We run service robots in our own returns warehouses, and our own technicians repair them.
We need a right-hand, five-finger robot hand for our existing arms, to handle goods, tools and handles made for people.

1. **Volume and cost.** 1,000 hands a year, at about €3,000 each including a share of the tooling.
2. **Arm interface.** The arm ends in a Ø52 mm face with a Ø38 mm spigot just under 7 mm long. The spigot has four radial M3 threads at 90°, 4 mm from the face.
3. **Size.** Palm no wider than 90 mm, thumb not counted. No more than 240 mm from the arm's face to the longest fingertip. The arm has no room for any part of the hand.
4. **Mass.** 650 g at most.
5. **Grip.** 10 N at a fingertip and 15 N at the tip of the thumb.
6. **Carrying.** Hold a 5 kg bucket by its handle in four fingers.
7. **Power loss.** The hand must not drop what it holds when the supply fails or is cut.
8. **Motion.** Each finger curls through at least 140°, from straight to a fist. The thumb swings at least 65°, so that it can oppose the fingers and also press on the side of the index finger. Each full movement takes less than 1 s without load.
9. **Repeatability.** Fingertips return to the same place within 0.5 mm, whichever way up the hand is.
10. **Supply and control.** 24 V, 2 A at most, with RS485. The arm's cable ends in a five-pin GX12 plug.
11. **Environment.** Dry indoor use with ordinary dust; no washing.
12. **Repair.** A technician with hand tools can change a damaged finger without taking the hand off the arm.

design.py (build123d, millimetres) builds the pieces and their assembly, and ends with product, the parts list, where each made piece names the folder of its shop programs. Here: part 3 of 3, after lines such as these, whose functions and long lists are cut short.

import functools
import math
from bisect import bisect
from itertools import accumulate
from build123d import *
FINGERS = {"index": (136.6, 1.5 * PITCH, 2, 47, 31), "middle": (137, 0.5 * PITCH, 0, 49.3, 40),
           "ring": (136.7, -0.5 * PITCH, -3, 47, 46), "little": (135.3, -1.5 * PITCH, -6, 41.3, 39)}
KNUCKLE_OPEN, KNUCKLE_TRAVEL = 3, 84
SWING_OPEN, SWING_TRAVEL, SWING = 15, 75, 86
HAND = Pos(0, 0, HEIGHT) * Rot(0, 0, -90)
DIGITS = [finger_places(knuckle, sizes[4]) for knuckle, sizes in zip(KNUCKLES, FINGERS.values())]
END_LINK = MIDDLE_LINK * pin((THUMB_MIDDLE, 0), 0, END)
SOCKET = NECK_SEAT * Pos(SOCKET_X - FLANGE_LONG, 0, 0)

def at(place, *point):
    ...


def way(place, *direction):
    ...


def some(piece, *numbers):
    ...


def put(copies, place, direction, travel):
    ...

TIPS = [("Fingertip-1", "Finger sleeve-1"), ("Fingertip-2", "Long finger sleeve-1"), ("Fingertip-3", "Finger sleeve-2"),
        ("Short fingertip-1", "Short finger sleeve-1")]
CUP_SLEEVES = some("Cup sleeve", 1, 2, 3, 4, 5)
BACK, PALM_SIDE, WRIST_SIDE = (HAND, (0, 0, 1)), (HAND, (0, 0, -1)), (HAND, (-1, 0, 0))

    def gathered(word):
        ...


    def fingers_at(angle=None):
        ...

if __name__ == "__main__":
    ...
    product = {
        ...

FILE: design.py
        "order": [
            *gathered("order"),
            {"put": ["Palm frame-1"]},
            *[put(f"@{name} finger", *BACK, 60) for name in FINGERS],
            put(some("Bracket pin", 1, 2, 3, 4), *PALM_SIDE, 15), put(some("Bracket screw", *range(1, 9)), *PALM_SIDE, 15),
            put("Anchor keeper-1", *BACK, 12), put(some("Pan screw", 1, 2, 3), *BACK, 12),
            put("@thumb", *PALM_SIDE, 40), put(some("Support screw", 1, 2, 3), *BACK, 15), put("Anchor screw-1", *WRIST_SIDE, 20),
            put(some("Gap pad", 1, 2), *BACK, 12), put("Main board-1", *BACK, 20), put([*some("Pan screw", 4, 5), "Neck post-1"], *BACK, 15),
            {"group": "socket", "steps": [{"put": ["Socket-1"]}, put(CUP_SLEEVES, HAND * SOCKET, (0, 0, -1), 8)]},
            {"group": "neck", "steps": [{"put": ["Wrist neck-1"]}, {"put": ["@socket"], "path": [way(HAND * SOCKET, 0, 0, -14), way(HAND, -25, 0, 0)]},
                                        put("Socket nut-1", HAND * SOCKET, (0, 0, 1), 10)]},
            put("@neck", *WRIST_SIDE, 40), put("Neck screw-1", *BACK, 12),
            put("Wrist flange-1", *WRIST_SIDE, 12), put(some("Flange screw", 1, 2, 3, 4), *WRIST_SIDE, 20),
            {"group": "palm cover", "steps": [{"put": ["Palm cover-1"]}, put(some("Insert", 1, 2, 3, 4), *BACK, 14), put("Palm pad-1", *PALM_SIDE, 20)]},
            {"put": ["@palm cover"], "path": [way(HAND, 0, 0, -9), way(HAND, 0, -4, -4.5), way(HAND, 0, -85, 0)]},
            put(some("Palm screw", 1, 2, 3, 4), *BACK, 30), put("Back cover-1", *BACK, 30),
            put(some("Countersunk screw", 1, 3), HAND, (0, 1, 0), 10), put(some("Countersunk screw", 2, 4), HAND, (0, -1, 0), 10)],
        "show": [{"move": {**fingers_at(KNUCKLE_OPEN), "thumb swing": SWING_OPEN - SWING}, "seconds": 1.4},
                 {"move": fingers_at(KNUCKLE_OPEN + KNUCKLE_TRAVEL), "seconds": 1.5},
                 {"move": {**fingers_at(60), "thumb bend": 28.5}, "seconds": 1.3},
                 {"move": {**fingers_at(KNUCKLE_OPEN), "thumb bend": 0}, "seconds": 1.3},
                 {"move": {"thumb swing": SWING_OPEN + SWING_TRAVEL - SWING}, "seconds": 1.5},
                 {"move": {**fingers_at(KNUCKLE_OPEN + KNUCKLE_TRAVEL), "index knuckle": 15, "middle knuckle": 6.8, "thumb bend": 18}, "seconds": 1.5},
                 {"move": {**fingers_at(), "thumb swing": 0, "thumb bend": 0}, "seconds": 1}],
        "tools": [{"on": tip, "at": at(d["tip"], 10, 0, -7), "payload_kg": 5 / 4} for (tip, _), d in zip(TIPS, DIGITS)],      # a 5 kg bucket's handle in the crook of four fingers
        "stands": False,
        "mounted": ["Wrist flange-1"],
        # The tip forces are stall figures, friction aside: the thumb reaches its own all through its travel, a finger from 40 degrees on; the locked screw then holds them
        "spec": {"grams": 573, "volts": 24, "watts": 48, "size": [80.7, None, None],
                 "loads": [{"on": "Fingertip-2", "newtons": 10, "at": at(DIGITS[1]["tip"], 42, 0, -6), "way": way(DIGITS[1]["tip"], 0, 0, 1)},
                           {"on": "Thumb tip-1", "newtons": 15, "at": at(END_LINK, 19, 0, -3), "way": way(END_LINK, 0, 0, 1)}]},
    }
